**Kick-off: SCARA feeding cell with hopper**

Customers who assemble small parts in changing batches want one feeder for many part types. We will build a floor-standing cell. An operator tips in loose parts, and a four-axis SCARA arm hands them singly to the next machine. The arm is to be our own, so that we can service it. Drives, reducers and controls may be bought.

**Parts and rate**
- Parts are clean and dry, 14 to 18 mm across the grip, up to 150 g, and lie at any angle. Friction on steel is up to 0.6.
- The cell delivers 18 parts a minute.
- Parts not taken must come round again without an operator.
- One filling is 70 litres or 40 kg. The loading edge is no higher than 850 mm.

**Arm**
- It carries 5 kg at the tool flange, for later tools, and repeats within 0.05 mm.

**Next machine**
- It stands at one corner of the cell, where two sides stay open. The customer guards these.
- Its tray is 350 mm long, parallel to the cell's length, and 1,050 mm above the floor. The tray's centre lies 150 mm outside each open side.

**Site**
- Floor space is 3.7 × 1.4 m and height 2.2 m. Mass is at most 700 kg.
- The supply is 230 V single phase, 2 kW, and air at 6 bar. The hall is dry and heated.
- Teaching with the guard open follows ISO 10218-1. Openings near moving parts follow ISO 13857.

**Business**
- We expect 25 cells a year. This is mid-priced capital equipment: cost matters, but reliability sells it.
- We have a general machine shop with turning, milling, welding, sheet metal, printing and assembly. Outside suppliers offer castings, forgings, mouldings, extrusions, gears, springs, rubber, plating and paint.

---

**1. What the brief loads**

- Friction of 0.6 means that every slide must be steeper than 31°.
- The arm moves 5 kg plus at most 2.5 kg of quill and tool.
- The elevator may have to start under the whole 400 N charge.
- At 25 cells a year, moulds and press tools don't pay. Laser-cut sheet, sawn profile, sand castings and printed covers do.

**2. Load low, pick high**

A hopper above the picking surface would need no lift. But the surface is about 1,015 mm up, to suit the tray, so its rim would stand far above 850 mm.

The hopper therefore stands on the floor beside the cell. Its lowest edge is 764 mm up, and filled level with that edge it holds about 80 litres. A cleated belt lifts the parts at 45°. A steeper belt would save floor, but its pockets hold less, and 3.7 m leaves room.

**3. A loop for the parts left behind**

Parts slide down a 35° chute on to a flat belt, 1,220 mm between rollers, and travel to a lit window. What isn't picked drops off the end, slides under the deck, and climbs a second cleated belt at 44° back to the start of the pick belt.

A flat return to the hopper would run through the control cabinet's end of the table and mix old parts with fresh ones. The separate return lets the elevator meter fresh parts only.

Each cleated belt enters through a sheet tunnel longer than its cleat pitch (170 against 160 mm at the hopper, 133 against 122 mm at the return). One cleat always shuts it, so no flap is needed.

**4. Belt drives**

- Elevator: 400 N × (sin 45° + 0.3 cos 45°) × 0.0385 m = 14 N m. The geared motor gives 20 N m, and its worm holds the incline when power drops.
- The pick belt has 9 N m and an encoder for tracking.
- Rollers are 75 mm aluminium tube with a 0.5 mm crown on each side, in 6004 bearings. The tail rollers have screw take-ups.

**5. Reach: a 550 mm arm and two offset grippers**

The tray's centre is √(382² + 290²) = 480 mm from the shoulder. The lit window's far corner is 665 mm away.

A 690 mm arm would cover both, but tool and payload would then have 7.5 × 0.69² = 3.6 kg m² of inertia, against 2.3 at 550 mm. I take links of 325 and 225 mm and set each gripper's fingertips 134 mm off the quill, which reaches 684 mm.

Two grippers also make the rate. A pick is budgeted at 1.75 s and a hand-over at 2.1 s. One gripper gives 60 / 3.85 = 16 parts a minute; two give 120 / 5.6 = 21. They release 268 mm apart, within the tray's length.

**6. Axes: need against supply**

- **J1:** 1.27 N m × 80 × 0.7 = 71 N m continuous, 150 N m peak. With about 5 kg m² at full stretch, 150 / 5 = 30 rad/s², so 375°/s takes about 0.2 s.
- **J2:** 0.64 × 50 × 0.75 = 24 N m continuous, 56 N m peak. With about 0.7 kg m² about the elbow, 56 / 0.7 = 80 rad/s², so 600°/s takes about 0.13 s.
- **J3:** a screw of 40 mm lead gives 2,000 mm/s at 3,000 rpm. Weight is 7.5 × 9.81 = 74 N against 170 N continuous. This lead runs back under load, so the motor has a brake.
- **J4:** 1.15 N m at the gearhead × 42/14 = 3.45 N m. The tool with its two grippers has about 0.004 kg m², and two parts of 150 g add 0.005, so 100 rad/s² takes only 0.9 N m.

J1 and J2 use hollow strain wave units with crossed-roller bearings, because spur or planetary stages bring backlash. Ball screw and spline share one 20 mm quill.

**7. Crashes and cables inside the arm**

One degree past the ranges of J1 and J2, a steel dog meets a nylon pad. The pad's section is 20 × 5 = 100 mm², so it yields near 9 kN. An estimated 110 J at J1 crushes it by about 12 mm, and it is then replaced. The reducer's bearing still takes the blow sideways, which has to be tested.

The harness runs through both hollow joints. J1 twists 510 mm of it, 155° / 0.51 m = 304° a metre, and J2 470 mm, 145° / 0.47 m = 309° a metre, so the cable must be rated for 360.

**8. A stiff stand for the arm**

Bolted to the deck, the arm's fingertips would stay below the belt. A 227 mm pedestal brings them to 983 to 1,183 mm.

Its column is 101.6 mm square tube with a 4.76 mm wall. The stretched arm's 76 N m tilts it by 76,000 × 202 / (210,000 × 2.74 × 10⁶) = 0.000027 rad, or 0.015 mm at the tool. A 60 × 3 mm tube would give 0.11 mm. The foot reaches from the front table rail to the first cross member, so the deck plate doesn't carry the moment alone.

**9. An open corner and closed walls**

The frame is 45 mm profile, with no post at the hand-over corner. Stainless sheet and a polycarbonate window close the rest. Infill plates close the wall beside the elevator, to 3 mm from its near side plate. In teach mode the belts have no torque, and the arm needs a half-pressed enabling switch.

Through an open hopper mouth a hand could reach the slow cleated belt. A fixed plate therefore covers the mouth's upper half and a flap the lower half, both of 3 mm aluminium on the walls' lips. The widest slot left is 8 mm, and lies 190 mm from the cleats. Each of the flap's two hinges holds a safety switch, and opening the flap stops all the belts. From the hinge line a hand has 430 mm to go, 0.21 s at 2 m/s. Switching takes about 0.06 s and braking 0.1 s. For an estimated 0.0003 kg m² of rotor, that asks 0.0003 × 147 / 0.1 = 0.44 N m of a motor rated at 1.2 N m.

The open flap leaves 480 × 520 mm to tip into. Parts that lie at 31° then heap up to 116 mm above the loading edge and leave a hollow at the belt. The heap's section is 380 cm² and the hollow's 190 cm², so the 80 litres still go in. A 40 kg filling is 267 of the heaviest parts: 14.8 minutes at 18 a minute, 12.7 at 21. That leaves two minutes for filling.

**Making**

- Base and both links: A356 sand castings, with seats milled afterwards. They are hollow for the harness, which milling from solid would make wasteful.
- Motor housings, caps, shafts and rollers: turned.
- Arm covers: sintered PA12, split to fit the printer.
- Conveyor sides: 4.76 mm steel, laser-cut, tapped and painted. Beds: folded stainless, since belts would rub paint off.
- Chutes and hopper: folded sheet, inner radius equal to thickness. Pedestal and elevator stand: welded steel.
- Mouth plate and flap: laser-cut aluminium, anodised.
- Frame and table: anodised profile, sawn, drilled and tapped.
- Bought: motors, reducers, screw spline, grippers, belts, gearmotors, camera, controller, safety relay and switch hinges.

**Assembly and service**

1. Join legs and rails, slide in the wired cabinet, and lay the deck with its posts.
2. Fit the end chute, pick conveyor, return conveyor and boot.
3. Bolt down the pedestal and base. Add the J1 drive, the first link, the second link with its quill unit already built in, the harness, the covers and the tool.
4. Slide in the window bay, add the roof and camera, and clad the cell.
5. Screw the mouth plate with its flap to the hopper, shim the elevator into its stand, bring it to the cell and close the wall round it.
6. Run the other cables and air, test the stop circuit, and calibrate.

The elevator unbolts for transport. The two cleated belts are laced, so they can be opened in place.

**Check against the brief**

- Grip 14 to 18 mm: met; the fingers close from 24 to 10 mm. Holding 150 g at full speed: to be tested.
- Friction 0.6: missed in two corners of the hopper. Its back, the shallowest slide, falls at 34°, good for 0.67, but the corners between back and flares fall at only 23°, good for 0.43, so the last parts can hang there. Back and flares must be made steeper.
- 18 a minute: 21 by budget; to be tested.
- Parts come round again: met by the return loop; jamming to be tested.
- 70 litres, 40 kg: the room is met, with about 80 litres. The drive is sized for 400 N; starting under a full heap is to be tested. Loading edge: met, 764 mm of 850 mm.
- 5 kg: the drives have the torque; castings and bearings to be tested. Repeating within 0.05 mm: to be tested.
- Tray: met; 480 mm of 550 mm, with its height inside the stroke.
- Space: met, about 3.3 × 1.2 m of 3.7 × 1.4 m, and 1.95 m of 2.2 m high.
- Mass: estimated at 505 to 565 kg of 700 kg; met by that estimate, to be weighed.
- 2 kW: not shown. Motors and 24 V supply total 1,790 W before losses, and small motors at full load lose more than the 210 W left. The input over a working cycle has to be worked out, then measured. Air at 6 bar: met; valves and grippers are made for it.
- ISO 10218-1: provided for; to be tested at acceptance.
- ISO 13857: met at the hopper's mouth with the flap shut, by an 8 mm slot 190 mm from the cleats; slots up to 10 mm need 80 mm. When the flap opens, the belt stops in about 0.16 s by the sum, and a hand needs 0.21 s; the stopping time is to be tested. A stop button stands beside the mouth.
- Cost: not costed.

**Trade-offs I accept**

- The coiled air hoses limit the tool to 188° of turn. That is enough for any part angle, but not for free choice of approach.
- The idle gripper comes down with the working one. A part that needs the bar along the belt must have free belt under the other gripper, or go round again.
- In the window's far corner the gripper must point outward. A part lying otherwise there waits for the belt to move it, or goes round again if it stays out of reach.
- These grippers suit light parts only; the 5 kg needs another tool.
- All the belts stand still while the hopper's flap is open, and the operator has to press the reset button on the rear wall after filling.
- Folded hopper parts need their edges brushed before bending, an extra step.

design.py (build123d, millimetres) builds the pieces and their assembly, and ends with product, the parts list, where each made piece names the folder of its shop programs. Its other words: bodies: what moves as one, the first standing still; joins: how the copies of a body hold; joints: a tree, each at 0 in the pose drawn; stops: copies that meet at the end of a range; couples: gears, screws, belts and cables; cables: drawn only; order: each copy with the way it comes from, and how far; show: about six seconds of the product at work; carries: the load of its use; yearly: how many are made in a year; spec: the ratings, loads, sizes and flows of such a product; drives: what moves each axis; tools: tool points with their payload. Part 1 of 7:

FILE: design.py
"""Flexible feeding cell: hopper elevator, pick belt, return belt and a four-axis SCARA in a clad profile frame."""

import functools
import math
from collections import namedtuple

from build123d import *


X, Y, Z = Vector(1, 0, 0), Vector(0, 1, 0), Vector(0, 0, 1)
FROM_BELOW = (Align.CENTER, Align.CENTER, Align.MIN)
FLIP = Rot(180, 0, 0)

# Stock gauges
SKIN, SHEET, STOUT, PLATE, THICK, SLAB, HEAVY = 1.52, 1.9, 3.04, 4.76, 9.53, 12.7, 15.88
PITCH = {3: 0.5, 4: 0.7, 5: 0.8, 6: 1, 8: 1.25, 10: 1.5, 16: 2}  # ISO metric coarse
CLEAR = {3: 3.4, 4: 4.5, 5: 5.5, 6: 6.6, 8: 9, 10: 11}
CLINCH_HOLE, PANEL_HOLE = 8.7, 7.4
PRESS, SLIP, BOND, SNUG, EASY = 0.03, 0.03, 0.05, 0.02, 0.14  # on the diameter
EDGE_BREAK, BRUSH_BREAK, LEAST_OPENING = 0.3, 0.2, 30  # cut edges that a hand meets are chamfered or brushed; smaller holes lie under heads and nuts
SHIM = 2  # the gap on each side of what goes in between welded or sawn members; shims are chosen to fill it

# Profile of the 45 family
MODULE, SLOT, LIP, SLOT_ROOM, SLOT_DEEP, CORE, CORE_TAP, KEY_HOLE = 45, 10, 4.5, 20, 13.5, 6.8, 24, 6
HALF = MODULE / 2

# Table; its near corner stands over the origin
TABLE_L, TABLE_W, LEG, LEG_LIFT, TABLE_TOP, LOW_RAIL = 1300, 1050, 90, 55, 748, 237
TOP_RAIL = TABLE_TOP - MODULE
DECK = TABLE_TOP + HEAVY
CROSS_Y = (255, 620)
BLOCK_UP, PANEL_SET, PANEL_GAP = 20, 2, 1

# Enclosure; the two open sides face the machine that is fed, and are guarded on site
CELL_L, CELL_W, POST = 1570, 1090, 1131
EAVES = DECK + POST
ROOF = EAVES + MODULE
FRONT_CLAD, RIGHT_CLAD, REAR_CLAD, SILL = 930, 275, 595, 217
WIDE_BEAM_Y, CAMERA_Y, STUB_X, STUB = 355, 542.5, -497.5, 138
BAY = CELL_L - REAR_CLAD - MODULE

# Pedestal
ARM_X, ARM_Y = -232, 140
PED_FOOT, PED_TOP, PED_BOLTS, PED_TOP_T, COLUMN, COLUMN_H, GUSSET_AT = 240, 184, 200, 12, 101.6, 202, 38
ARM_Z = DECK + SLAB + COLUMN_H + PED_TOP_T

LINK_1, LINK_2 = 325, 225
SHOULDER, ELBOW, TOOL_TURN = 48, -113, 78
J1_RANGE, J2_RANGE, J4_RANGE, STROKE, QUILL_UP = 155, 145, 360, 200, 12  # the arm's own; in the cell the controller keeps the tool off posts and base
TOOL_SWING = (-112, 76)
OVERTURN, OVERTRAVEL = 1, 3  # from the ends of the working ranges to the buffers, in degrees and mm

# Arm base
BASE_H, BASE_FOOT, BASE_FOOT_H, BASE_BOLTS, BASE_DOWELS, RIM_R, RIM_H = 290, 180, 14, 144, 160, 88, 25
BASE_SKIN = [(82, 12), (78, 28), (72, 110), (67, 190), (68, 232), (74, 262)]  # radius, height
BASE_WALL, BASE_BORE, BASE_RECESS, STOCK = 6, 112, 16, 2.5
EAR_X, EAR_R, PRY_NOTCH = -56, 46, (34, 10, 4)  # the rim runs out into the top of the connector box; a notch under each side of the foot
BOX_X, BOX_W, BOX_Z, BOX_WINDOW = 108, 104, (20, 252), (72, 186)

# First link, from the top of the base
L1_R, L1_Z, L1_WALL, L1_FLOOR, L1_EDGE, L1_DRAFT, WEB = (77, 67), (6, 66), 7, 4, 13, 5, 8
CAP_D = (112, 88)
HUB_ROUND = 5  # the shoulder of the J1 hub, inside the link

# Second link, from its underside
L2_LIFT, L2_RIM, L2_FLOOR, L2_WALL, L2_SEAT, J4_SEAT = 72, 56, 6, 5, 16, 36
L2_ROWS = [(0, 61, 46), (6, 65, 48), (20, 66.5, 51), (L2_RIM, 68, 56)]  # height, radius at the elbow, radius at the quill
NOSE = [(44, 3), (38, -28), (35, -33), (25.5, -35), (24.5, -57)]  # radius, height
COVER_TOP, COVER_STEP, COVER_SLOPE, COVER_EDGE, COVER_WALL, COVER_SEAM, COVER_HOLE = 192, 141, (170, 192), 18, 2.5, 160, 43

# Strain wave joints with hollow frameless motors
Joint = namedtuple("Joint", "ring_d ring_h out_d out_h ring_pcd out_pcd pilot o_ring flange flange_pcd barrel stator rotor stack ratio screws")
J1 = Joint(110, 20, 85, 37, 100, 74, 70, 78, 140, 126, 90, 76, 46, 45, 80, 16)
J2 = Joint(90, 18, 68, 34, 80, 58, 56, 62, 112, 101, 72, 60, 38, 32, 50, 8)
FLANGE, SHAFT_BORE, TUBE_D, TUBE_T, ENCODER_PCD = 8, 20.5, 19.05, 0.5, 48

# Quill and its drives
QUILL_D, QUILL_Z, LEAD, NUT_D, NUT_RING, NUT_FLANGE, NUT_PCD, PULLEY_PCD = 20, (-126, 310), 40, 40, 56, 72, 64, 31
SPLINE_SEAT, COLLAR_D, COLLAR_H, COLLAR_TOP, QUILL_BUFFER, CIRCLIP = -6, 41, 18, 306, (22, 38, 8), (19, 25, 1.2)
TOOTH, PULLEY_W, BELT_W, BELT_T, GROOVE_R, GROOVE_DEEP, GROOVE_FLANK, TIP_R = 5, 16, 12, 1.6, 1.6, 2.16, 6, 0.45  # HTD 5M
J3_TEETH, J4_TEETH, J3_SPAN, J4_SPAN, J3_LEVEL, J4_LEVEL = (32, 32), (14, 42), 92.5, 148.3, 34, 10
DRIVE_TOP = L2_RIM + THICK

# Tool, from the end of the quill
HUB_D, HUB_UP, DISC_D, DISC_Z, TOOL_T, GRIPPER_X, JAW_Y, JAW_STROKE = 44, 39, 100, (-12, 6), 7.94, 38, 16, 7

# Conveyors: x along the belt from the tail roller, y across, z square to the belt
Conveyor = namedtuple("Conveyor", "tail turn slope length width low high cleats take_up")
PICK = Conveyor((-232, 613, 975), 180, 0, 1220, 200, DECK - 975, 73, 0, 8)
RETURN = Conveyor((-191, 880, 378), 180, 44, 1335, 200, -52, 92, 24, 8)
LIFT = Conveyor((-2722, 440, 198), 0, 45, 1800, 280, -76, 106, 24, 10)
CONVEYORS = {"Pick": PICK, "Return": RETURN, "Elevator": LIFT}
DRUM_D, DRUM_BORE, DRUM_GAP, BAND, CLEAT, AXLE_D, JOURNAL, PLUG_D, PLUG_L = 75, 38.1, 3, 2, 30, 25.4, 20.01, 40, 30
BED_END, BED_FLANGE, BED_HOLES, LUG_AT, LAMP_AT = 48, 30, 19, 70, 250
HOUSING_HOLES = [(-38, -35), (38, -35), (0, 48)]
ANGLE, ANGLE_HOLE, STAY_AT = 50.8, 35, 880
CLEAT_SIDE, CLEAT_GAP = 10, 4  # from the cleats to the side plates, and to the roof of a tunnel

# End chute and transfer chutes
CHUTE_X, CHUTE_W, CHUTE_TOP, CHUTE_KNEE, CHUTE_FLARE, CHUTE_FALL = -150, 368, 1018, 815, 62, 38
SLIDE_W, SLIDE_FALL, SLIDE_X, SLIDE_FOOT, SLIDE_EDGES = 230, 35, -1305, 20, {1: PICK.high, -1: 62}  # parts slide up to a friction of 0.7

# Hopper, along the elevator, and its stand
HOPPER_HALF, HOPPER_FOOT, HOPPER_TIP, HOPPER_RIM, HOPPER_END, HOPPER_LIP = 260, 200, (79, 721), (983, 262), 1620, 20  # its end is upright, at the cell's wall
TUBE, TUBE_WALL, STAND_X, STAND_Z, STAND_W, STAND_FEET, POST_TOPS, POST_BOLTS = 50.8, 3, (-2595, -1950), 160, 710, 630, (376, 983), (320, 955)

AT = {}  # the places of each piece's copies


# ---------------------------------------------------------------- modelling helpers

Holes = namedtuple("Holes", "at way d depth kind blind sink", defaults=("drill", False, 0))  # kind: drill, tap or ream


def facing(at, z, x=None):
    """A place whose z points along z."""
    return Plane(origin=at, z_dir=z, x_dir=x).location


def point(place, *p):
    return tuple(round(v, 3) for v in (place * Pos(*p)).position)


def way(place, v):
    return tuple(round(c, 5) for c in (place * Pos(*v)).position - place.position)


def polar(r, angle, x=0):
    return (x + r * math.cos(math.radians(angle)), r * math.sin(math.radians(angle)))


def circle(pcd, count, start=0, x=0):
    return [polar(pcd / 2, start + 360 * k / count, x) for k in range(count)]


def corners(a, b, x=0, y=0):
    return [(x + i * a / 2, y + j * b / 2) for i in (-1, 1) for j in (-1, 1)]


def level(points, z):
    return [(*p, z) for p in points]


def drill(*tables):
    """Cuts rows of holes from the part being built. A blind thread has three pitches of core hole under it."""
    tools = []
    for h in tables:
        for p in h.at:
            plane = Plane(origin=p, z_dir=h.way)
            tools.append(Solid.make_cylinder(h.d / 2, h.depth, plane))
            if h.kind == "tap" and h.blind:
                tools.append(Solid.make_cylinder((h.d - PITCH[h.d]) / 2, h.depth + 3 * PITCH[h.d], plane))
            if h.kind != "tap" and h.blind:
                tools.append(Solid.make_cone(h.d / 2, 0, 0.3 * h.d, plane.offset(h.depth)))
            if h.sink:
                tools.append(Solid.make_cone(h.sink / 2, h.d / 2, (h.sink - h.d) / 2, plane))
    if tools:
        add(tools, mode=Mode.SUBTRACT)


def rims(face):
    """A face's outline, then its openings."""
    return [face.outer_wire(), *(w for w in face.inner_wires() if max(w.bounding_box().size) > LEAST_OPENING)]


def break_edges(part):
    """Chamfers the outline and the openings of a flat piece, on both its faces."""
    faces = part.faces().sort_by(Axis.Z)
    chamfer([edge for face in (faces[0], faces[-1]) for wire in rims(face) for edge in wire.edges()], EDGE_BREAK)


def brushed(folded, where=lambda edge: True):
    """A folded piece with its cut edges broken: the blank goes through the brushing machine between laser and brake."""
    with BuildPart() as part:
        add(folded)
        flats = part.faces().filter_by(GeomType.PLANE)
        cut = [edge for face in flats if face.area < 2 * face.outer_wire().length for edge in face.edges()]
        chamfer([edge for face in flats if face.area >= 2 * face.outer_wire().length for edge in face.outer_wire().edges() if edge in cut and where(edge)], BRUSH_BREAK)
    return part.part


def outline(points, radius=0):
    """A polygon with rounded corners."""
    area = sum(a[0] * b[1] - a[1] * b[0] for a, b in zip(points, [*points[1:], points[0]]))
    with BuildSketch() as sketch:
        Polygon(*(points if area > 0 else points[::-1]), align=None)
        if radius:
            fillet(sketch.vertices(), radius)
    return sketch.sketch


def egg(r0, r1, length):
    """Two circles on the x axis and their tangents."""
    lean = math.degrees(math.acos((r0 - r1) / length))
    with BuildSketch() as sketch:
        with BuildLine():
            ThreePointArc(polar(r0, lean), (-r0, 0), polar(r0, -lean))
            Line(polar(r0, -lean), polar(r1, -lean, length))
            ThreePointArc(polar(r1, -lean, length), (length + r1, 0), polar(r1, lean, length))
            Line(polar(r1, lean, length), polar(r0, lean))
        make_face()
    return sketch.sketch


def turned(profile, *holes):
    """A profile of (radius, height) revolved about z."""
    with BuildPart() as part:
        revolve(Plane.XZ * outline(profile), Axis.Z)
        drill(*holes)
    return part.part


def sleeve(bore, d, z0, z1):
    return turned([(bore / 2, z0), (d / 2, z0), (d / 2, z1), (bore / 2, z1)])


def block(x, y, z, radius=0, mode=Mode.ADD):
    """Adds or cuts a box given by its three spans; radius rounds its upright edges."""
    extrude(Pos(0, 0, z[0]) * outline([(x[0], y[0]), (x[1], y[0]), (x[1], y[1]), (x[0], y[1])], radius), z[1] - z[0], dir=Z, mode=mode)


def rod(at, along, d, length):
    add(Solid.make_cylinder(d / 2, length, Plane(origin=at, z_dir=along)))


def span(size, middle=0):
    return (middle - size / 2, middle + size / 2)


def flange(a, b, t, *legs, up=Z):
    """Bends and flanges on the edge a to b of a sheet's underside, with the sheet on the left. legs: (angle, flat length); the inner radius is t."""
    edge, up = Vector(b) - Vector(a), Vector(up)
    at, out, under, over = Vector(a), edge.cross(up).normalized(), [], []
    for angle, length in legs:
        centre, axis = at + up * (2 * t if angle > 0 else -t), Axis((0, 0, 0), out.cross(up))
        for side, start in ((under, at), (over, at + up * t)):
            arc = [centre + (start - centre).rotate(axis, angle * f) for f in (0, 0.5, 1)]
            side += [Edge.make_three_point_arc(*arc), Edge.make_line(arc[2], arc[2] + out.rotate(axis, angle) * length)]
        at, out, up = under[-1] @ 1, out.rotate(axis, angle), up.rotate(axis, angle)
    ends = [Edge.make_line(under[0] @ 0, over[0] @ 0), Edge.make_line(under[-1] @ 1, over[-1] @ 1)]
    return Solid.extrude(Face(Wire(under + over + ends)), edge)


def flat(points, t, radius, *holes, broken=False):
    """A plate cut to a polygon."""
    with BuildPart() as part:
        extrude(outline(points, radius), t)
        if broken:
            break_edges(part)
        drill(*holes)
    return part.part


def oblong(x, y):
    return [(x[0], y[0]), (x[1], y[0]), (x[1], y[1]), (x[0], y[1])]


def through(points, d, t, kind="drill"):
    """Holes through a plate that lies on z = 0."""
    return Holes(level(points, t), -Z, d, t, kind)


def inner_threads(*tables):
    return [{"male": False, "d": h.d, "pitch": PITCH[h.d], "from": list(p), "to": list(Vector(p) + Vector(h.way) * h.depth)} for h in tables for p in h.at]


def thread(male, d, pitch, z0, z1):
    return [{"male": male, "d": d, "pitch": pitch, "from": [0, 0, z0], "to": [0, 0, z1]}]


# ---------------------------------------------------------------- standard parts


def socket(across, z, depth):
    extrude(Pos(0, 0, z) * Face(Wire.make_polygon([polar(across / math.sqrt(3), 60 * k) for k in range(6)])), depth, dir=-Z, mode=Mode.SUBTRACT)


@functools.cache
def make_screw(name):
    """ISO 4762 cap, ISO 7380 button (-2: with a flange), ISO 10642 countersunk, ISO 4017 hexagon and ISO 4026 set screws."""
    standard, size = name.split(" M")
    d, length = map(int, size.split("x"))
    shank = [(0, -length), (d / 2 - 0.4, -length), (d / 2, 0.4 - length)]
    key = {3: 2, 4: 2.5, 5: 3, 6: 4, 8: 5, 10: 6}[d]
    with BuildPart() as part:
        if standard == "ISO4762":
            r = {3: 5.5, 4: 7, 5: 8.5, 6: 10, 8: 13}[d] / 2
            add(turned([*shank, (d / 2, 0), (r, 0), (r, 0.9 * d), (r - 0.1 * d, d), (0, d)]))
            socket({3: 2.5, 4: 3, 5: 4, 6: 5, 8: 6}[d], d, 0.55 * d)
        elif standard == "ISO7380-2":
            add([make_screw(name.replace("-2", "")), sleeve(d, 2.22 * d, 0, 0.18 * d)])
        elif standard == "ISO7380":
            r, h = {3: 5.7, 4: 7.6, 6: 10.5, 8: 14}[d] / 2, 0.55 * d
            with BuildSketch(Plane.XZ):
                with BuildLine():
                    Polyline((0.4 * d, h), (0, h), *shank, (d / 2, 0), (r, 0), (r, 0.15 * h))
                    RadiusArc((r, 0.15 * h), (0.4 * d, h), -1.3 * r)
                make_face()
            revolve(axis=Axis.Z)
            socket(key, h, 0.35 * d)
        elif standard == "ISO10642":
            add(turned([*shank, (d / 2, -0.62 * d), (1.12 * d, 0), (0, 0)]))
            socket(key, 0, 0.44 * d)
        elif standard == "ISO4017":
            add(turned([*shank, (d / 2, 0), (0, 0)]))
            with BuildSketch():
                RegularPolygon({8: 13, 10: 16}[d] / 2, 6, major_radius=False)
            extrude(amount={8: 5.3, 10: 6.4}[d])
        else:
            add(turned([*shank, (d / 2, 0), (0, 0)]))
            socket(d / 2, 0, 0.55 * d)
    return part.part


@functools.cache
def make_nut(d, across, height):
    with BuildPart() as part:
        with BuildSketch():
            RegularPolygon(across / 2, 6, major_radius=False)
            Circle(d / 2, mode=Mode.SUBTRACT)
        extrude(amount=height)
    return part.part


def make_clinch_nut():
    return turned([(3, -0.9), (CLINCH_HOLE / 2, -0.9), (CLINCH_HOLE / 2, 0), (5.5, 0), (5.5, 4), (3, 4)])


def make_pin(d, length):
    return turned([(0, 0), (d / 2 - 0.3, 0), (d / 2, 0.5), (d / 2, length - 0.5), (d / 2 - 0.3, length), (0, length)])


def make_diamond_pin(d, length, proud):
    """Its free end is relieved along y, toward the round dowel."""
    with BuildPart() as part:
        add(make_pin(d, length))
        for k in (-1, 1):
            extrude(Pos(0, 0, length) * outline([(0, 0.38 * k * d), (0.62 * d, 0), (d, k * d), (-d, k * d), (-0.62 * d, 0)]), proud, dir=-Z, mode=Mode.SUBTRACT)
    return part.part


def make_o_ring(bore, cord):
    with BuildPart() as part:
        Torus((bore + cord) / 2, cord / 2)
    return part.part


def make_slotted_shim():
    """Pushed in from +x, astride an M6 or M8 screw."""
    with BuildPart() as part:
        block((-15, 20), span(30), (0, SHIM), 3)
        extrude(Pos(-20, 0) * egg(CLEAR[8] / 2, CLEAR[8] / 2, 20), SHIM, mode=Mode.SUBTRACT)
    return part.part


def make_slot_nut(d):
    """Sliding nut for the 10 mm slot; its sprung ball keeps it where it is put. z = 0 is the profile's face."""
    with BuildPart() as part:
        block(span(20), span(SLOT_ROOM - 1), (-LIP - 5, -LIP))
        block(span(20), span(SLOT - 0.4), (-LIP, -1))
        add(Pos(7, 0, -SLOT_DEEP) * turned([(0, 0), (1, 0), (2, 1), (2, 5), (0, 5)]))
        drill(Holes([(0, 0, -1)], -Z, d, LIP + 4))
    return part.part


# ---------------------------------------------------------------- table


@functools.cache
def profile(nx, ny):
    """Section of nx by ny modules, with a slot in each module's face."""
    w, h, a, b = nx * MODULE, ny * MODULE, SLOT / 2, SLOT_ROOM / 2
    half_slot = [(a, 1), (a, -LIP), (b, -LIP), (b, 3 - SLOT_DEEP), (b - 3, -SLOT_DEEP)]
    slot = outline(half_slot + [(-u, v) for u, v in reversed(half_slot)])
    with BuildSketch() as section:
        RectangleRounded(w, h, 3)
        for turn, count, reach in ((0, nx, h), (90, ny, w), (180, nx, h), (270, ny, w)):
            add([Rot(0, 0, turn) * Pos((k - (count - 1) / 2) * MODULE, reach / 2) * slot for k in range(count)], mode=Mode.SUBTRACT)
        with Locations(*corners(w - 12, h - 12)):
            Rectangle(8, 8, mode=Mode.SUBTRACT)
        if nx == ny == 2:
            for turn in range(0, 360, 90):
                add(Rot(0, 0, turn) * outline([(-7, 11), (7, 11), (25, 29), (10, 29), (10, 42.5), (-10, 42.5), (-10, 29), (-25, 29)]), mode=Mode.SUBTRACT)
            Circle((16 - PITCH[16]) / 2, mode=Mode.SUBTRACT)
        else:
            with Locations(*cores(nx)):
                Circle(CORE / 2, mode=Mode.SUBTRACT)
            if nx == 2:
                Rectangle(20, MODULE - 5, mode=Mode.SUBTRACT)
                Rectangle(29, 13, mode=Mode.SUBTRACT)
    return section.sketch


def cores(nx):
    return [((k - (nx - 1) / 2) * MODULE, 0) for k in range(nx)]


Bar = namedtuple("Bar", "nx ny length holes")


def bar(nx, length, *holes):
    """A length of profile along z with its cores tapped M8 at both ends."""
    return Bar(nx, 1, length, [Holes(level(cores(nx), 0), Z, 8, CORE_TAP, "tap"), Holes(level(cores(nx), length), -Z, 8, CORE_TAP, "tap"), *holes])


def key_holes(nx, *stations):
    """Holes through the slot floors for the key that tightens a core screw."""
    return Holes([(u, HALF, s) for u, _ in cores(nx) for s in stations], -Y, KEY_HOLE, MODULE)


def post_holes(*stations):
    """Counterbored holes from above for the screws into the posts."""
    return [Holes([(HALF, 0, s) for s in stations], -X, 14, LIP + 1), Holes([(HALF, 0, s) for s in stations], -X, CLEAR[8], MODULE)]


def cut_profile(b):
    with BuildPart() as part:
        extrude(profile(b.nx, b.ny), b.length)
        drill(*b.holes)
    return part.part


RAIL_SLOTS = [z + k * HALF - LEG_LIFT for z in (LOW_RAIL, TOP_RAIL) for k in (-1, 1)]
POSTS = [(-CELL_L + HALF, HALF), (-CELL_L + HALF, CELL_W - HALF), (-HALF, CELL_W - HALF), (FRONT_CLAD - CELL_L - HALF, HALF), (-HALF, CELL_W - RIGHT_CLAD + HALF),
         (REAR_CLAD - CELL_L - HALF, CELL_W - HALF)]  # the first three stand under corner cubes
BAY_RAILS, MULLION_X = (DECK + SILL - HALF, EAVES - HALF), -MODULE - BAY / 2
BARS = {
    "Leg": Bar(2, 2, TABLE_TOP - LEG_LIFT, [Holes([(0, 0, 0)], Z, 16, 70, "tap"),
               *(Holes([tuple(side * MODULE * k + other * HALF + Z * z) for z in RAIL_SLOTS], side * -k, KEY_HOLE, MODULE) for side, other in ((X, Y), (Y, X)) for k in (-1, 1))]),
    "Long rail": bar(2, TABLE_L - 2 * LEG),
    "Short rail": bar(2, TABLE_W - 2 * LEG, key_holes(2, *(y - LEG for y in CROSS_Y))),
    "Cross member": bar(2, TABLE_L - 2 * MODULE),
    "Post": bar(1, POST, key_holes(1, *(z - DECK for z in BAY_RAILS))),
    "Bay rail": bar(1, BAY, *post_holes(BAY / 2)),
    "Mullion": bar(1, BAY_RAILS[1] - BAY_RAILS[0] - MODULE),
    "Front roof rail": bar(1, CELL_L - 2 * MODULE, *post_holes(POSTS[3][0] + CELL_L - MODULE)),
    "Rear roof rail": bar(1, CELL_L - 2 * MODULE, *post_holes(POSTS[5][0] + CELL_L - MODULE)),
    "Side roof rail": bar(1, CELL_W - 2 * MODULE, *post_holes(POSTS[4][1] - MODULE), key_holes(1, *(y - MODULE for y in (WIDE_BEAM_Y - HALF, WIDE_BEAM_Y + HALF, CAMERA_Y)))),
    "Wide roof beam": bar(2, CELL_L - 2 * MODULE),
    "Camera beam": bar(1, CELL_L - 2 * MODULE),
    "Camera stub": Bar(1, 1, STUB, []),
}


def make_leg():
    """Its ends lie open at the table's corners: their sawn edges are broken with the brush at the saw."""
    with BuildPart() as part:
        add(cut_profile(BARS["Leg"]))
        ends = part.faces().sort_by(Axis.Z)
        chamfer(ends[0].edges().filter_by(GeomType.LINE) + ends[-1].outer_wire().edges(), BRUSH_BREAK)
    return part.part


def make_long_rail(): return cut_profile(BARS["Long rail"])
def make_short_rail(): return cut_profile(BARS["Short rail"])
def make_cross_member(): return cut_profile(BARS["Cross member"])
def make_post(): return cut_profile(BARS["Post"])
def make_bay_rail(): return cut_profile(BARS["Bay rail"])
def make_mullion(): return cut_profile(BARS["Mullion"])
def make_front_roof_rail(): return cut_profile(BARS["Front roof rail"])
def make_rear_roof_rail(): return cut_profile(BARS["Rear roof rail"])
def make_side_roof_rail(): return cut_profile(BARS["Side roof rail"])
def make_wide_roof_beam(): return cut_profile(BARS["Wide roof beam"])
def make_camera_beam(): return cut_profile(BARS["Camera beam"])
def make_camera_stub(): return cut_profile(BARS["Camera stub"])


def core_screws(name, grip=LIP):
    """Screws in the ends of each copy; their heads lie behind the lips of the next profile's slot."""
    b = BARS[name]
    return [at * end * Pos(u, 0, grip) for at in AT[name] for end in (FLIP, Pos(0, 0, b.length)) for u, _ in cores(b.nx)]


def make_foot(pad, height):
    """Levelling foot with an M16 stem."""
    with BuildPart() as part:
        add(turned([(0, 0), (pad / 2 - 2, 0), (pad / 2 - 2, 5), (pad / 2, 6), (pad / 2, 13), (pad / 2 - 7, 19), (14, 25), (8, 27), (8, height), (0, height)]))
        add(Pos(0, 0, 27) * make_nut(10, 20, 10))
    return part.part


def make_panel_block():
    """Twist-lock block with a captive M6 nut; z = 0 is the rail's face, the panel lies toward -y."""
    with BuildPart() as part:
        block(span(24), (PANEL_SET - HALF, 12), (0, BLOCK_UP + 9), 2)
        block(span(16), span(SLOT - 0.2), (-LIP, 0))
        block(span(9), span(SLOT_ROOM - 1), (-LIP - 4, -LIP))
        drill(BLOCK_THREAD)
    return part.part


BLOCK_THREAD = Holes([(0, PANEL_SET - HALF, BLOCK_UP)], Y, 6, 14)
LEGS = [(-HALF * 2, HALF * 2, -90), (-HALF * 2, TABLE_W - MODULE, 0), (MODULE - TABLE_L, TABLE_W - MODULE, 90), (MODULE - TABLE_L, MODULE, 180)]
AT["Leg"] = [Pos(x, y, LEG_LIFT) * Rot(0, 0, turn) for x, y, turn in LEGS]
AT["Table foot"] = [Pos(x, y, 0) for x, y, _ in LEGS]
AT["Table foot nut"] = [Pos(x, y, LEG_LIFT - 8) for x, y, _ in LEGS]
AT["Long rail"] = [facing((LEG - TABLE_L, y, z), X, Z) for z in (LOW_RAIL, TOP_RAIL) for y in (HALF, TABLE_W - HALF)]
AT["Short rail"] = [facing((x, LEG, z), Y, Z) for z in (LOW_RAIL, TOP_RAIL) for x in (-HALF, HALF - TABLE_L)]
AT["Cross member"] = [facing((MODULE - TABLE_L, y, TOP_RAIL), X, Z) for y in CROSS_Y]
AT["Long rail screw"], AT["Short rail screw"], AT["Cross member screw"] = map(core_screws, ("Long rail", "Short rail", "Cross member"))

# Each panelled face of the table: the middle of its opening's lower edge, z outward, and the opening's width
OPENING_H = TOP_RAIL - LOW_RAIL - 2 * MODULE
FACES = [(facing((x, y, LOW_RAIL + MODULE), out, Z.cross(out)), size - 2 * LEG) for x, y, out, size in
         ((-TABLE_L / 2, 0, -Y, TABLE_L), (-TABLE_L / 2, TABLE_W, Y, TABLE_L), (0, TABLE_W / 2, X, TABLE_W))]
PANEL_STUD, STUD_D = (0, 250), 6  # flush-head earth stud


def panel_holes(width):
    return [(k * (width / 2 - BLOCK_UP), v) for v in (BLOCK_UP, OPENING_H - BLOCK_UP) for k in (-1, 0, 1)]


def lower_panel(width):
    with BuildPart() as part:
        with BuildSketch():
            add(outline(oblong(span(width - 2 * PANEL_GAP), (PANEL_GAP, OPENING_H - PANEL_GAP)), 2))
            with Locations(*panel_holes(width)):
                Circle(PANEL_HOLE / 2, mode=Mode.SUBTRACT)
            with Locations(PANEL_STUD):
                Circle(STUD_D / 2, mode=Mode.SUBTRACT)
        extrude(amount=SKIN)
        break_edges(part)
    return part.part


def make_long_panel(): return lower_panel(FACES[0][1])
def make_short_panel(): return lower_panel(FACES[2][1])


AT["Long panel"], AT["Short panel"] = ([at * Pos(0, 0, -PANEL_SET) for at, _ in faces] for faces in (FACES[:2], FACES[2:]))
AT["Lower panel screw"] = [at * Pos(u, v, SKIN - PANEL_SET) for at, w in FACES for u, v in panel_holes(w)]
AT["Lower panel block"] = [at * Pos(u, 0, -HALF) * Rot(-90, 0, 0) for at, w in FACES for u, _ in panel_holes(w)[:3]]
AT["Upper panel block"] = [at * Pos(u, OPENING_H, -HALF) * Rot(0, 0, 180) * Rot(-90, 0, 0) for at, w in FACES for u, _ in panel_holes(w)[:3]]


# ---------------------------------------------------------------- enclosure

CUBE_WALL, GUSSET_T = 8, 6


def make_corner_cube():
    """Cube connector; the profiles meet its -x, -y and -z faces."""
    with BuildPart() as part:
        Box(MODULE, MODULE, MODULE)
        fillet(part.edges().filter_by(Axis.Z), 3)
        for side in (X, Y, Z):
            drill(Holes([tuple(side * HALF)], -side, {X: 28, Y: 27, Z: 20}[side], MODULE - CUBE_WALL), Holes([tuple(side * HALF)], -side, CLEAR[8], MODULE))
    return part.part


def make_gusset_bracket():
    """Die-cast 45 bracket in the corner between the faces x = 0 and z = 0."""
    with BuildPart() as part:
        extrude(Plane.XZ * outline([(0, 0), (43, 0), (43, GUSSET_T), (GUSSET_T, 43), (0, 43)]), 20, both=True)
        block((GUSSET_T, 44), span(32), (GUSSET_T, 44), mode=Mode.SUBTRACT)
        drill(Holes([(26, 0, 0)], Z, CLEAR[6], GUSSET_T), Holes([(0, 0, 26)], X, CLEAR[6], GUSSET_T))
    return part.part


AT["Post"] = [Pos(x, y, DECK) * Rot(0, 0, 90) for x, y in POSTS]
AT["Post screw"] = [Pos(x, y, TABLE_TOP) * FLIP for x, y in POSTS]
AT["Bay rail"] = [facing((-MODULE - BAY, CELL_W - HALF, z), X, Z * k) for z, k in zip(BAY_RAILS, (-1, 1))]
AT["Mullion"] = [Pos(MULLION_X, CELL_W - HALF, BAY_RAILS[0] + HALF)]
AT["Mullion screw"] = [at * facing((HALF - SLOT_DEEP, 0, BAY / 2), X) for at in AT["Bay rail"]]
AT["Bay rail screw"] = core_screws("Bay rail")
AT["Front roof rail"], AT["Rear roof rail"] = ([facing((MODULE - CELL_L, y, EAVES + HALF), X, Z)] for y in (HALF, CELL_W - HALF))
AT["Side roof rail"] = [facing((x, MODULE, EAVES + HALF), Y, Z) for x in (-HALF, HALF - CELL_L)]
AT["Wide roof beam"], AT["Camera beam"] = ([facing((MODULE - CELL_L, y, EAVES + HALF), X, Y)] for y in (WIDE_BEAM_Y, CAMERA_Y))
AT["Roof beam screw"] = core_screws("Wide roof beam") + core_screws("Camera beam")
AT["Corner cube"] = [Pos(x, y, EAVES + HALF) * Rot(0, 0, turn) for (x, y), turn in zip([*POSTS[:3], (-HALF, HALF)], (180, 90, 0, -90))]
AT["Cube screw"] = [at for name in ("Side roof rail", "Front roof rail", "Rear roof rail") for at in core_screws(name, CUBE_WALL)] + [Pos(x, y, EAVES + CUBE_WALL) for x, y in POSTS[:3]]
AT["Roof screw"] = [Pos(x, y, ROOF - SLOT_DEEP) for x, y in POSTS[3:]]
AT["Camera stub"] = [Pos(STUB_X, CAMERA_Y, EAVES - STUB)]
AT["Gusset bracket"] = [facing((STUB_X + k * HALF, CAMERA_Y, EAVES), -Z, X * k) for k in (-1, 1)] + [facing((POSTS[4][0], POSTS[4][1] - HALF, EAVES), -Z, -Y)]
AT["Gusset top nut"] = [at * Pos(26, 0, 0) for at in AT["Gusset bracket"]]
AT["Gusset side nut"] = [at * facing((0, 0, 26), X, Z) for at in AT["Gusset bracket"]]
AT["Gusset screw"] = [at * Pos(0, 0, GUSSET_T) for at in AT["Gusset top nut"] + AT["Gusset side nut"]]

# Cladding: its place with z outward, its size and thickness, its screws into posts and into rails, and how far it lies off the frame
Clad = namedtuple("Clad", "at w h t posts rails lift", defaults=(0,))
CLAD_H, CLAD_Z, PANE_T = ROOF - DECK - 1, DECK + 1, 5
ROWS, ROOF_ROW, REAR_OPEN = (20, 385, 770), CLAD_H - HALF, CELL_L - REAR_CLAD - 2
PANE_W, PANE_H, PANE_UP = BAY + 2 * MODULE, POST - SILL + MODULE, SILL - MODULE - 1  # it covers both posts and both rails, over the rear and sill panels
PANE_ROWS, PANE_COLUMNS = (HALF, PANE_H / 2, PANE_H - HALF), span(490, PANE_W / 2)
CLADDING = {
    "Front panel": Clad(facing((-CELL_L, 0, CLAD_Z), -Y, X), FRONT_CLAD, CLAD_H, SKIN, [(u, v) for u in (HALF, FRONT_CLAD - HALF) for v in ROWS], [(u, ROOF_ROW) for u in (58, 480, FRONT_CLAD - HALF)]),
    "Right panel": Clad(facing((0, CELL_W - RIGHT_CLAD, CLAD_Z), X, Y), RIGHT_CLAD, CLAD_H, SKIN, [(u, v) for u in (HALF, RIGHT_CLAD - HALF) for v in (58, 588, 1106)], [(u, ROOF_ROW) for u in (58, RIGHT_CLAD - 58)]),
    "End panel": Clad(facing((-CELL_L, CELL_W, CLAD_Z), -X, -Y), CELL_W, CLAD_H, SKIN, [(u, v) for u in (HALF, CELL_W - HALF) for v in (58, 588, 1106)], []),
    "Rear panel": Clad(facing((REAR_CLAD - CELL_L, CELL_W, CLAD_Z), Y, -X), REAR_CLAD, CLAD_H, SKIN, [(HALF, 58), *((REAR_CLAD - HALF, v) for v in (58, 588, 1106))], []),
    "Sill panel": Clad(facing((0, CELL_W, CLAD_Z), Y, -X), REAR_OPEN, SILL - 1, SKIN, [(HALF, v) for v in (25, 150)], []),
    "Window": Clad(facing((0, CELL_W + SKIN, CLAD_Z + PANE_UP), Y, -X), PANE_W, PANE_H, PANE_T, [*((u, v) for u in (HALF, PANE_W - HALF) for v in PANE_ROWS), (PANE_W / 2, PANE_ROWS[1])],
                   [(u, v) for v in PANE_ROWS[::2] for u in PANE_COLUMNS], SKIN),
    "Roof sheet": Clad(Pos(-CELL_L, 0, ROOF), CELL_L, CELL_W, SKIN, [], [(u, v) for v in (HALF, CELL_W - HALF) for u in (80, CELL_L / 2, CELL_L - 80)]),
}
ELEVATOR_WAY = ((345, 820), (470, 848))  # the end panel's opening passes the elevator's head with its gearmotor
INFILL, INFILL_MOTOR, INFILL_BOX = ((315, 501), (451, 867)), (378, (540, 714)), (348, (583, 670))  # its spans, and the inner edge and span of its two notches
INFILL_SCREWS = [(INFILL[0][0] + 15, v) for v in (485, 655, 825)]
INFILL_GAP = 3  # to the elevator's side plate: no fingertip enters, ISO 13857
NEAR_INFILL = ((CELL_W - LIFT.tail[1] + LIFT.width / 2 + PLATE + INFILL_GAP, ELEVATOR_WAY[0][1] + 30), (INFILL[1][0], 800))
NEAR_INFILL_SCREWS = [(NEAR_INFILL[0][1] - 15, v) for v in (485, 585, 685)]
SCREEN_AT, SCREEN, BUTTONS, BUTTON_HOLE = (315, 835), (180, 105), [(315 + k * 70, 738) for k in (-1, 0, 1)], 22.5
IO_AT, IO_HOLES, DUCT_U, DUCT_V, DUCT_HOLES = (300, 672), 200, 112, (40, 1085), (150, 975)
HOLDER_Y, HOLDER_Z, HOLDER_W, HOLDER_H, HOLDER_SHELF = 1020, 1110, 130, 195, 84
SADDLE_AT, SADDLE_SCREWS, PENDANT_CORD = (940, 975), [(k * 14, 0) for k in (-1, 1)], 8
HOLDER_HOLES = [(CELL_W - HALF - HOLDER_Y, v) for v in (40, 170)]


def cladding(name, *holes, windows=()):
    c = CLADDING[name]
    with BuildPart() as part:
        with BuildSketch():
            add(outline(oblong((0, c.w), (0, c.h)), 2))
            with Locations(*c.posts, *c.rails):
                Circle(PANEL_HOLE / 2, mode=Mode.SUBTRACT)
            for u, v in windows:
                add(outline(oblong(u, v), 6), mode=Mode.SUBTRACT)
        extrude(amount=c.t)
        break_edges(part)
        drill(*(through(points, d, c.t) for points, d in holes))
    return part.part


def make_front_panel(): return cladding("Front panel")
def make_end_panel(): return cladding("End panel", (INFILL_SCREWS + NEAR_INFILL_SCREWS, CLINCH_HOLE), windows=[ELEVATOR_WAY])
def make_sill_panel(): return cladding("Sill panel", ([(u, PANE_UP + HALF) for u in (HALF, *PANE_COLUMNS)], PANEL_HOLE))
def make_window(): return cladding("Window")
def make_roof_sheet(): return cladding("Roof sheet")


def make_infill_plate():
    """Shuts the end panel's opening round the elevator's motor."""
    (u0, u1), (v0, v1) = INFILL
    low, high = ([(u1, INFILL_MOTOR[1][k]), (INFILL_MOTOR[0], INFILL_MOTOR[1][k]), (INFILL_MOTOR[0], INFILL_BOX[1][k]), (INFILL_BOX[0], INFILL_BOX[1][k])] for k in (0, 1))
    return flat([(u0, v0), (u1, v0), *low, *high[::-1], (u1, v1), (u0, v1)], SKIN, 3, through(INFILL_SCREWS, PANEL_HOLE, SKIN), broken=True)


def make_near_infill_plate():
    """Shuts the strip of the opening that the elevator's near bearing came in by, up to the hopper's flare."""
    return flat(oblong(*NEAR_INFILL), SKIN, 3, through(NEAR_INFILL_SCREWS, PANEL_HOLE, SKIN), broken=True)


def make_right_panel():
    holder = [(RIGHT_CLAD - HALF, HOLDER_Z - CLAD_Z + v) for _, v in HOLDER_HOLES]
    saddle = [(SADDLE_AT[0] + u + RIGHT_CLAD - CELL_W, SADDLE_AT[1] - CLAD_Z) for u, _ in SADDLE_SCREWS]
    return cladding("Right panel", (holder + saddle, CLEAR[6]))


SCREEN_SCREWS = corners(SCREEN[0] + 20, SCREEN[1] - 30, *SCREEN_AT)
IO_SCREWS = [(IO_AT[0] + k * IO_HOLES / 2, IO_AT[1]) for k in (-1, 1)]
DUCT_SCREWS = [(DUCT_U, v) for v in DUCT_HOLES]
STOP_AT, STOP_BOX, STOP_BOX_SCREWS, STOP_WAY, SIDE_HOLE = (490, 738), (68, 56), corners(48, 48)[::3], (475, 630), 14


def make_rear_panel():
    return cladding("Rear panel", (BUTTONS, BUTTON_HOLE), (SCREEN_SCREWS + IO_SCREWS + [(STOP_AT[0] + u, STOP_AT[1] + v) for u, v in STOP_BOX_SCREWS], CLEAR[4]), (DUCT_SCREWS, CLEAR[6]),
                    ([STOP_WAY], SIDE_HOLE), ([(HALF, PANE_UP + v) for v in PANE_ROWS], PANEL_HOLE),
                    windows=[(span(SCREEN[0] + 1, SCREEN_AT[0]), span(SCREEN[1] + 1, SCREEN_AT[1]))])


for name, c in CLADDING.items():
    AT[name] = [c.at]
    AT[name + " screw"] = [c.at * Pos(u, v, c.t) for u, v in c.posts + c.rails]
AT["Window washer"], AT["Window screw"] = AT["Window screw"], [at * Pos(0, 0, 1.6) for at in AT["Window screw"]]
HOLDER = facing((SKIN, HOLDER_Y, HOLDER_Z), X, Y)
AT["Post nut"] = [HOLDER * Pos(u, v, -SKIN) * Rot(0, 0, 90) for u, v in HOLDER_HOLES] + [c.at * Pos(u, v, -c.lift) * Rot(0, 0, 90) for c in CLADDING.values() for u, v in c.posts]
AT["Mullion nut"] = [AT["Post nut"].pop()]
AT["Window shim"] = [AT["Window"][0] * Pos(u, v, -SKIN) for u, v in CLADDING["Window"].posts + CLADDING["Window"].rails if u < REAR_OPEN and v > HALF]
AT["Infill plate"] = AT["Near infill plate"] = [AT["End panel"][0] * Pos(0, 0, SKIN)]
AT["Infill nut"], AT["Infill screw"] = ([AT["End panel"][0] * Pos(u, v, 0) * end for u, v in INFILL_SCREWS + NEAR_INFILL_SCREWS] for end in (FLIP, Pos(0, 0, 2 * SKIN)))


def rail_nuts(name, picked=slice(None)):
    return [CLADDING[name].at * Pos(u, v, -CLADDING[name].lift) for u, v in CLADDING[name].rails[picked]]


AT["Front rail nut"] = rail_nuts("Front panel") + rail_nuts("Roof sheet", slice(3))
AT["Rear rail nut"] = rail_nuts("Roof sheet", slice(3, 6))
AT["Side rail nut"] = rail_nuts("Right panel")
AT["Bay rail nut"] = rail_nuts("Window")


# ---------------------------------------------------------------- camera, lamp, operator's controls

CAMERA_PLATE = facing((STUB_X, CAMERA_Y + HALF, EAVES - STUB), Y, -X)
PLATE_SCREWS, CAMERA_SCREWS = [(0, 62), (0, 90)], [(u, 18) for u in (-36, -68)]
LAMP_X, LAMP_L, LAMP_D = -755, 340, 46


def make_camera_plate():
    return flat([(HALF, 0), (HALF, 104), (-HALF, 104), (-HALF, 42), (-80, 42), (-80, 0)], PLATE, 4, through(PLATE_SCREWS, CLEAR[6], PLATE), through(CAMERA_SCREWS, CLEAR[4], PLATE))


CAMERA_THREADS = Holes(level(CAMERA_SCREWS, 0), Z, 4, 9)
LENS_AT, FACE_T, C_MOUNT, C_PITCH = (-26, 28), 9, 25.4, 0.794  # C-mount: 1"-32 UN
LENS_MOUNT = [{"male": False, "d": C_MOUNT, "pitch": C_PITCH, "from": [LENS_AT[0], 0, LENS_AT[1]], "to": [LENS_AT[0], 8, LENS_AT[1]]}]


def make_camera():
    with BuildPart() as part:
        block((-82, -4), (0, 44), (0, 55), 4)
        drill(CAMERA_THREADS, Holes([(LENS_AT[0], 0, LENS_AT[1])], Y, C_MOUNT, 8))
        rod((-82, 12, 28), -X, 14, 16)
        rod((-62, 44, 28), Y, 14, 16)
    return part.part


def make_camera_face():
    with BuildPart() as part:
        extrude(Plane.XZ * outline(oblong((-78, -4), (1, 54)), 6), FACE_T)
        drill(Holes([(LENS_AT[0], 0, LENS_AT[1])], -Y, 26, FACE_T))
    return part.part


def make_lens():
    return turned([(0, -FACE_T - 5), (C_MOUNT / 2, -FACE_T - 5), (C_MOUNT / 2, 0), (14, 0), (14, 4), (15, 4), (15, 24), (12.5, 24), (12.5, 21), (0, 21)])


def make_lamp():
    """LED tube lamp with a fixing tab at each end; z = 0 is the beam's face."""
    r = LAMP_D / 2
    with BuildPart() as part:
        half = [(r, LAMP_L / 2 - 45), (r + 2, LAMP_L / 2 - 45), (r + 2, LAMP_L / 2 - 4), (r - 3, LAMP_L / 2), (0, LAMP_L / 2)]
        add(facing((0, 0, r + 3), X, Y) * turned(half + [(a, -z) for a, z in reversed(half)]))
        block(span(LAMP_L + 44), span(20), (0, 6), 4)
        drill(through([(k * (LAMP_L / 2 + 12), 0) for k in (-1, 1)], CLEAR[6], 6))
    return part.part


AT["Camera plate"] = [CAMERA_PLATE]
AT["Camera plate screw"] = [CAMERA_PLATE * Pos(u, v, PLATE) for u, v in PLATE_SCREWS]
AT["Stub nut"] = [CAMERA_PLATE * Pos(u, v, 0) * Rot(0, 0, 90) for u, v in PLATE_SCREWS]
AT["Camera"] = AT["Camera face"] = [CAMERA_PLATE * Pos(0, 0, PLATE)]
AT["Lens"] = [CAMERA_PLATE * facing((LENS_AT[0], -FACE_T, PLATE + LENS_AT[1]), -Y)]
AT["Camera screw"] = [CAMERA_PLATE * Pos(u, v, 0) * FLIP for u, v in CAMERA_SCREWS]
AT["Lamp"] = [Pos(LAMP_X - 20, CAMERA_Y, EAVES) * FLIP]
AT["Lamp nut"] = [AT["Lamp"][0] * Pos(k * (LAMP_L / 2 + 12), 0, 0) for k in (-1, 1)]
AT["Lamp screw"] = [at * Pos(0, 0, 6) for at in AT["Lamp nut"]]

SCREEN_THREADS = Holes([(u - SCREEN_AT[0], v - SCREEN_AT[1], 0) for u, v in SCREEN_SCREWS], Z, 4, 8)
IO_THREADS = Holes([(k * IO_HOLES / 2, 0, 0) for k in (-1, 1)], Z, 4, 8)


def make_operator_panel():
    with BuildPart() as part:
        block(span(SCREEN[0] + 36), span(SCREEN[1] + 30), (0, 10), 6)
        block(span(SCREEN[0] - 20), span(SCREEN[1] - 12), (9, 10), mode=Mode.SUBTRACT)
        block(span(SCREEN[0]), span(SCREEN[1]), (-38, 0), 8)
        block(span(36, 15), (-48, 8), (-46, -38))
        drill(SCREEN_THREADS)
    return part.part


def make_push_button():
    return turned([(0, -16), (11, -16), (11, 0), (15, 0), (15, 8), (12, 10), (12, 13), (0, 14)])


def make_contact_block():
    return turned([(11, 0), (19, 0), (19, 12), (15, 14), (15, 40), (0, 40), (0, 16), (11, 16)])


def make_io_box():
    with BuildPart() as part:
        block(span(IO_HOLES + 30), span(40), (0, 24), 4)
        with Locations((0, 0, 24)), GridLocations(36, 0, 6, 1):
            Cylinder(7, 10, align=FROM_BELOW)
        drill(IO_THREADS)
    return part.part


def make_cable_duct():
    """Slotted 40 x 40 trunking along y."""
    length = DUCT_V[1] - DUCT_V[0]
    with BuildPart() as part:
        block(span(40), (0, length), (0, 40))
        block(span(36), (0, length), (2, 40), mode=Mode.SUBTRACT)
        with Locations((0, length / 2, 12)), GridLocations(0, 25, 1, int(length / 25) - 1):
            Box(40, 8, 28, align=FROM_BELOW, mode=Mode.SUBTRACT)
        drill(through([(0, v - DUCT_V[0]) for v in DUCT_HOLES], CLEAR[6], 2))
    return part.part


STOP_BOX_THREADS = Holes(level(STOP_BOX_SCREWS, 0), Z, 4, 8)


def make_stop_box():
    """With two glands below."""
    with BuildPart() as part:
        block(span(STOP_BOX[0]), span(STOP_BOX[0]), (0, STOP_BOX[1]), 6)
        for u in span(30):
            rod((u, -STOP_BOX[0] / 2, 26), -Y, 19, 20)
        drill(STOP_BOX_THREADS)
    return part.part


REAR, INWARD = CLADDING["Rear panel"].at, Rot(0, 180, 0)
AT["Operator panel"] = [REAR * Pos(*SCREEN_AT, SKIN)]
AT["Operator panel screw"] = [REAR * Pos(u, v, 0) * FLIP for u, v in SCREEN_SCREWS]
AT["Push button"] = [REAR * Pos(u, v, SKIN) for u, v in BUTTONS]
AT["Contact block"] = [REAR * Pos(u, v, 0) * FLIP for u, v in BUTTONS]
AT["IO box"] = [REAR * Pos(*IO_AT, 0) * INWARD]
AT["IO box screw"] = [REAR * Pos(u, v, SKIN) for u, v in IO_SCREWS]
AT["Cable duct"] = [REAR * Pos(DUCT_U, DUCT_V[0], 0) * INWARD]
AT["Duct screw"] = [REAR * Pos(u, v, SKIN) for u, v in DUCT_SCREWS]
AT["Duct nut"] = [REAR * Pos(u, v, -2) * FLIP for u, v in DUCT_SCREWS]
AT["Stop box"], AT["Stop grommet"] = ([REAR * Pos(*p, SKIN)] for p in (STOP_AT, STOP_WAY))

PENDANT_W, PENDANT_H, PENDANT_D, PENDANT_OFF = 230, 172, 80, 6
PENDANT_BAR, HOLDER_CHEEK = (140, 16, 8), ((10, 152), 34)  # height, depth and diameter of its hanging bars; span and depth of the cheeks

def make_pendant_holder():
    """Its cheeks stand in the channels beside the pendant's grips, and their slots take the hanging bars."""
    (y0, y1), depth = HOLDER_CHEEK
    y, z, d = PENDANT_BAR
    with BuildPart() as part:
        extrude(outline(oblong(span(HOLDER_W), (0, HOLDER_H))), SHEET)
        add(flange((-HOLDER_W / 2, 0, 0), (HOLDER_W / 2, 0, 0), SHEET, (90, HOLDER_SHELF), (90, 12)))
        add(flange((HOLDER_W / 2, HOLDER_H, 0), (-HOLDER_W / 2, HOLDER_H, 0), SHEET, (45, 26)))
        for a, b in (((HOLDER_W / 2, y0, 0), (HOLDER_W / 2, y1, 0)), ((-HOLDER_W / 2, y1, 0), (-HOLDER_W / 2, y0, 0))):
            add(flange(a, b, SHEET, (90, depth - 2 * SHEET)))
        extrude(Plane.YZ * Pos(y - SHEET - 1, z + PENDANT_OFF) * egg(d / 2 + 0.5, d / 2 + 0.5, 30), HOLDER_W, both=True, mode=Mode.SUBTRACT)
        drill(through(HOLDER_HOLES, CLEAR[6], SHEET))
    return part.part


def make_pendant():
    """Teach pendant, standing on y = 0 with its screen toward +z and a grip behind each side."""
    with BuildPart() as part:
        block(span(PENDANT_W), (0, PENDANT_H), (30, PENDANT_D), 14)
        fillet(part.edges().group_by(Axis.Z)[-1], 4)
        block(span(PENDANT_W - 110), (0, PENDANT_H - 20), (0, 31), 6)
        for k in (-1, 1):
            block(span(42, k * (PENDANT_W / 2 - 24)), (4, PENDANT_H - 6), (0, 31), 14)
        rod((35 - PENDANT_W / 2, *PENDANT_BAR[:2]), X, PENDANT_BAR[2], PENDANT_W - 70)
        block(span(PENDANT_W - 28), (18, PENDANT_H - 40), (PENDANT_D - 2, PENDANT_D), 3, mode=Mode.SUBTRACT)
    return part.part


def make_pendant_screen():
    with BuildPart() as part:
        block(span(PENDANT_W - 28), (18, PENDANT_H - 40), (PENDANT_D - 2, PENDANT_D - 0.5), 3)
        with Locations((PENDANT_W / 2 - 34, 75, PENDANT_D - 0.5)), GridLocations(17, 17, 2, 6):
            Box(13, 12, 1.2, align=FROM_BELOW)
    return part.part


def make_stop_button():
    return turned([(0, 0), (15, 0), (15, 8), (9, 8), (9, 13), (18, 13), (18, 22), (14, 27), (0, 29)])


def make_key_switch():
    with BuildPart() as part:
        Cylinder(11, 8, align=FROM_BELOW)
        block(span(2.5), span(18), (8, 32))
    return part.part


def make_enabling_switch():
    """Three positions: the drives run only while the fingers hold it half-way in."""
    with BuildPart() as part:
        block(span(16), span(70), (-4, 0), 6)
    return part.part


def make_cable_saddle():
    """Open in front: the pendant's cable is pulled out of it by hand."""
    with BuildPart() as part:
        block(span(42), span(16), (0, 3), 3)
        block(span(PENDANT_CORD + 7), span(44), (0, PENDANT_CORD + 4))
        block(span(PENDANT_CORD), span(44), (0, PENDANT_CORD + 1.5), mode=Mode.SUBTRACT)
        block(span(PENDANT_CORD - 1.5), span(44), (0, PENDANT_CORD + 4), mode=Mode.SUBTRACT)
        block(span(42), span(16), (0, 1.5), 3)
        drill(through(SADDLE_SCREWS, CLEAR[6], 3))
    return part.part


SADDLE = facing((SKIN, *SADDLE_AT), X, Y)
AT["Cable saddle"] = [SADDLE]
AT["Saddle screw"], AT["Saddle nut"] = [SADDLE * Pos(u, v, 3) for u, v in SADDLE_SCREWS], [SADDLE * Pos(u, v, -SKIN) * FLIP for u, v in SADDLE_SCREWS]
AT["Pendant holder"] = [HOLDER]
AT["Holder screw"] = [HOLDER * Pos(u, v, SHEET) for u, v in HOLDER_HOLES]
AT["Pendant"] = AT["Pendant screen"] = [HOLDER * Pos(0, -SHEET, PENDANT_OFF)]
AT["Stop button"], AT["Key switch"] = ([AT["Pendant"][0] * Pos(k * (PENDANT_W / 2 - 26), PENDANT_H - 22, PENDANT_D)] for k in (1, -1))
AT["Enabling switch"] = [AT["Pendant"][0] * Pos(k * (PENDANT_W / 2 - 24), PENDANT_H / 2, 0) for k in (1, -1)]


# ---------------------------------------------------------------- control cabinet in the table's hopper end

CABINET_W, CABINET_H, CABINET_D, CABINET_Z, PLATE_STANDOFF = TABLE_W - 2 * (LEG + SHIM), 366, 260, 471, 8
CABINET = facing((CABINET_D - TABLE_L, TABLE_W / 2, CABINET_Z), -X, -Y)  # the middle of its back, z toward the cover
CABINET_SCREWS = [(v, CABINET_D - LEG + HALF) for v in span(260)]  # through each side, into a leg
ENTRY_AT, ENTRY, ENTRY_ROWS, ENTRY_PITCH = (125, 165), (250, 58, 14), 18, 9  # the cable entry frame in its floor
ENTRY_SCREWS = corners(ENTRY[0] - 16, ENTRY[1] - 16)
ENTRY_LANES = {  # the diameter of each cable that leaves the cabinet, from the front of the table to its rear
    "pendant": PENDANT_CORD, "valves": 5, "robot power": 12, "earth": 4, "robot signal": 10, "guard": 5, "return motor": 7, "backlight": 4, "pick motor": 7, "pick encoder": 4, "elevator motor": 7,
    "reset": 4, "IO box": 6, "stop": 5, "panel data": 6, "panel power": 4, "camera data": 6, "camera power": 4, "lamp": 4, "mains": 10}
LANE_AT = {name: (ENTRY_PITCH * ((len(ENTRY_LANES) - 1) / 2 - k), ENTRY_ROWS * (0.5 - (k % 2 and name not in ("guard", "mains")))) for k, name in enumerate(ENTRY_LANES)}
ENTRY_FRAME = CABINET * facing((ENTRY_AT[0], SKIN - CABINET_H / 2, ENTRY_AT[1]), Y, X)
COVER, COVER_STUD, FAN_AT, FAN_D, FAN_HOLES = (CABINET_W + 30, OPENING_H + 2 * MODULE), (0, 110), (260, -70), 112, 105
COVER_HOLES = [(u, v) for v in span(OPENING_H + MODULE) for u in (-400, 0, 400)]
BACKPLATE = CABINET * Pos(0, 0, PLATE_STANDOFF)
BACKPLATE_SCREWS = [(u, v) for u in (-410, -30, 410) for v in span(310)]
CONTROLLER_AT, CONTROLLER, DIN_U, DIN_V, DIN_L = (214, 0), (357, 300, 94), -212, (85, -75), 410
CONTROLLER_SCREWS = corners(CONTROLLER[0] + 20, 220, *CONTROLLER_AT)
DIN_SCREWS = [(DIN_U + k * (DIN_L / 2 - 10), v) for v in DIN_V for k in (-1, 1)]
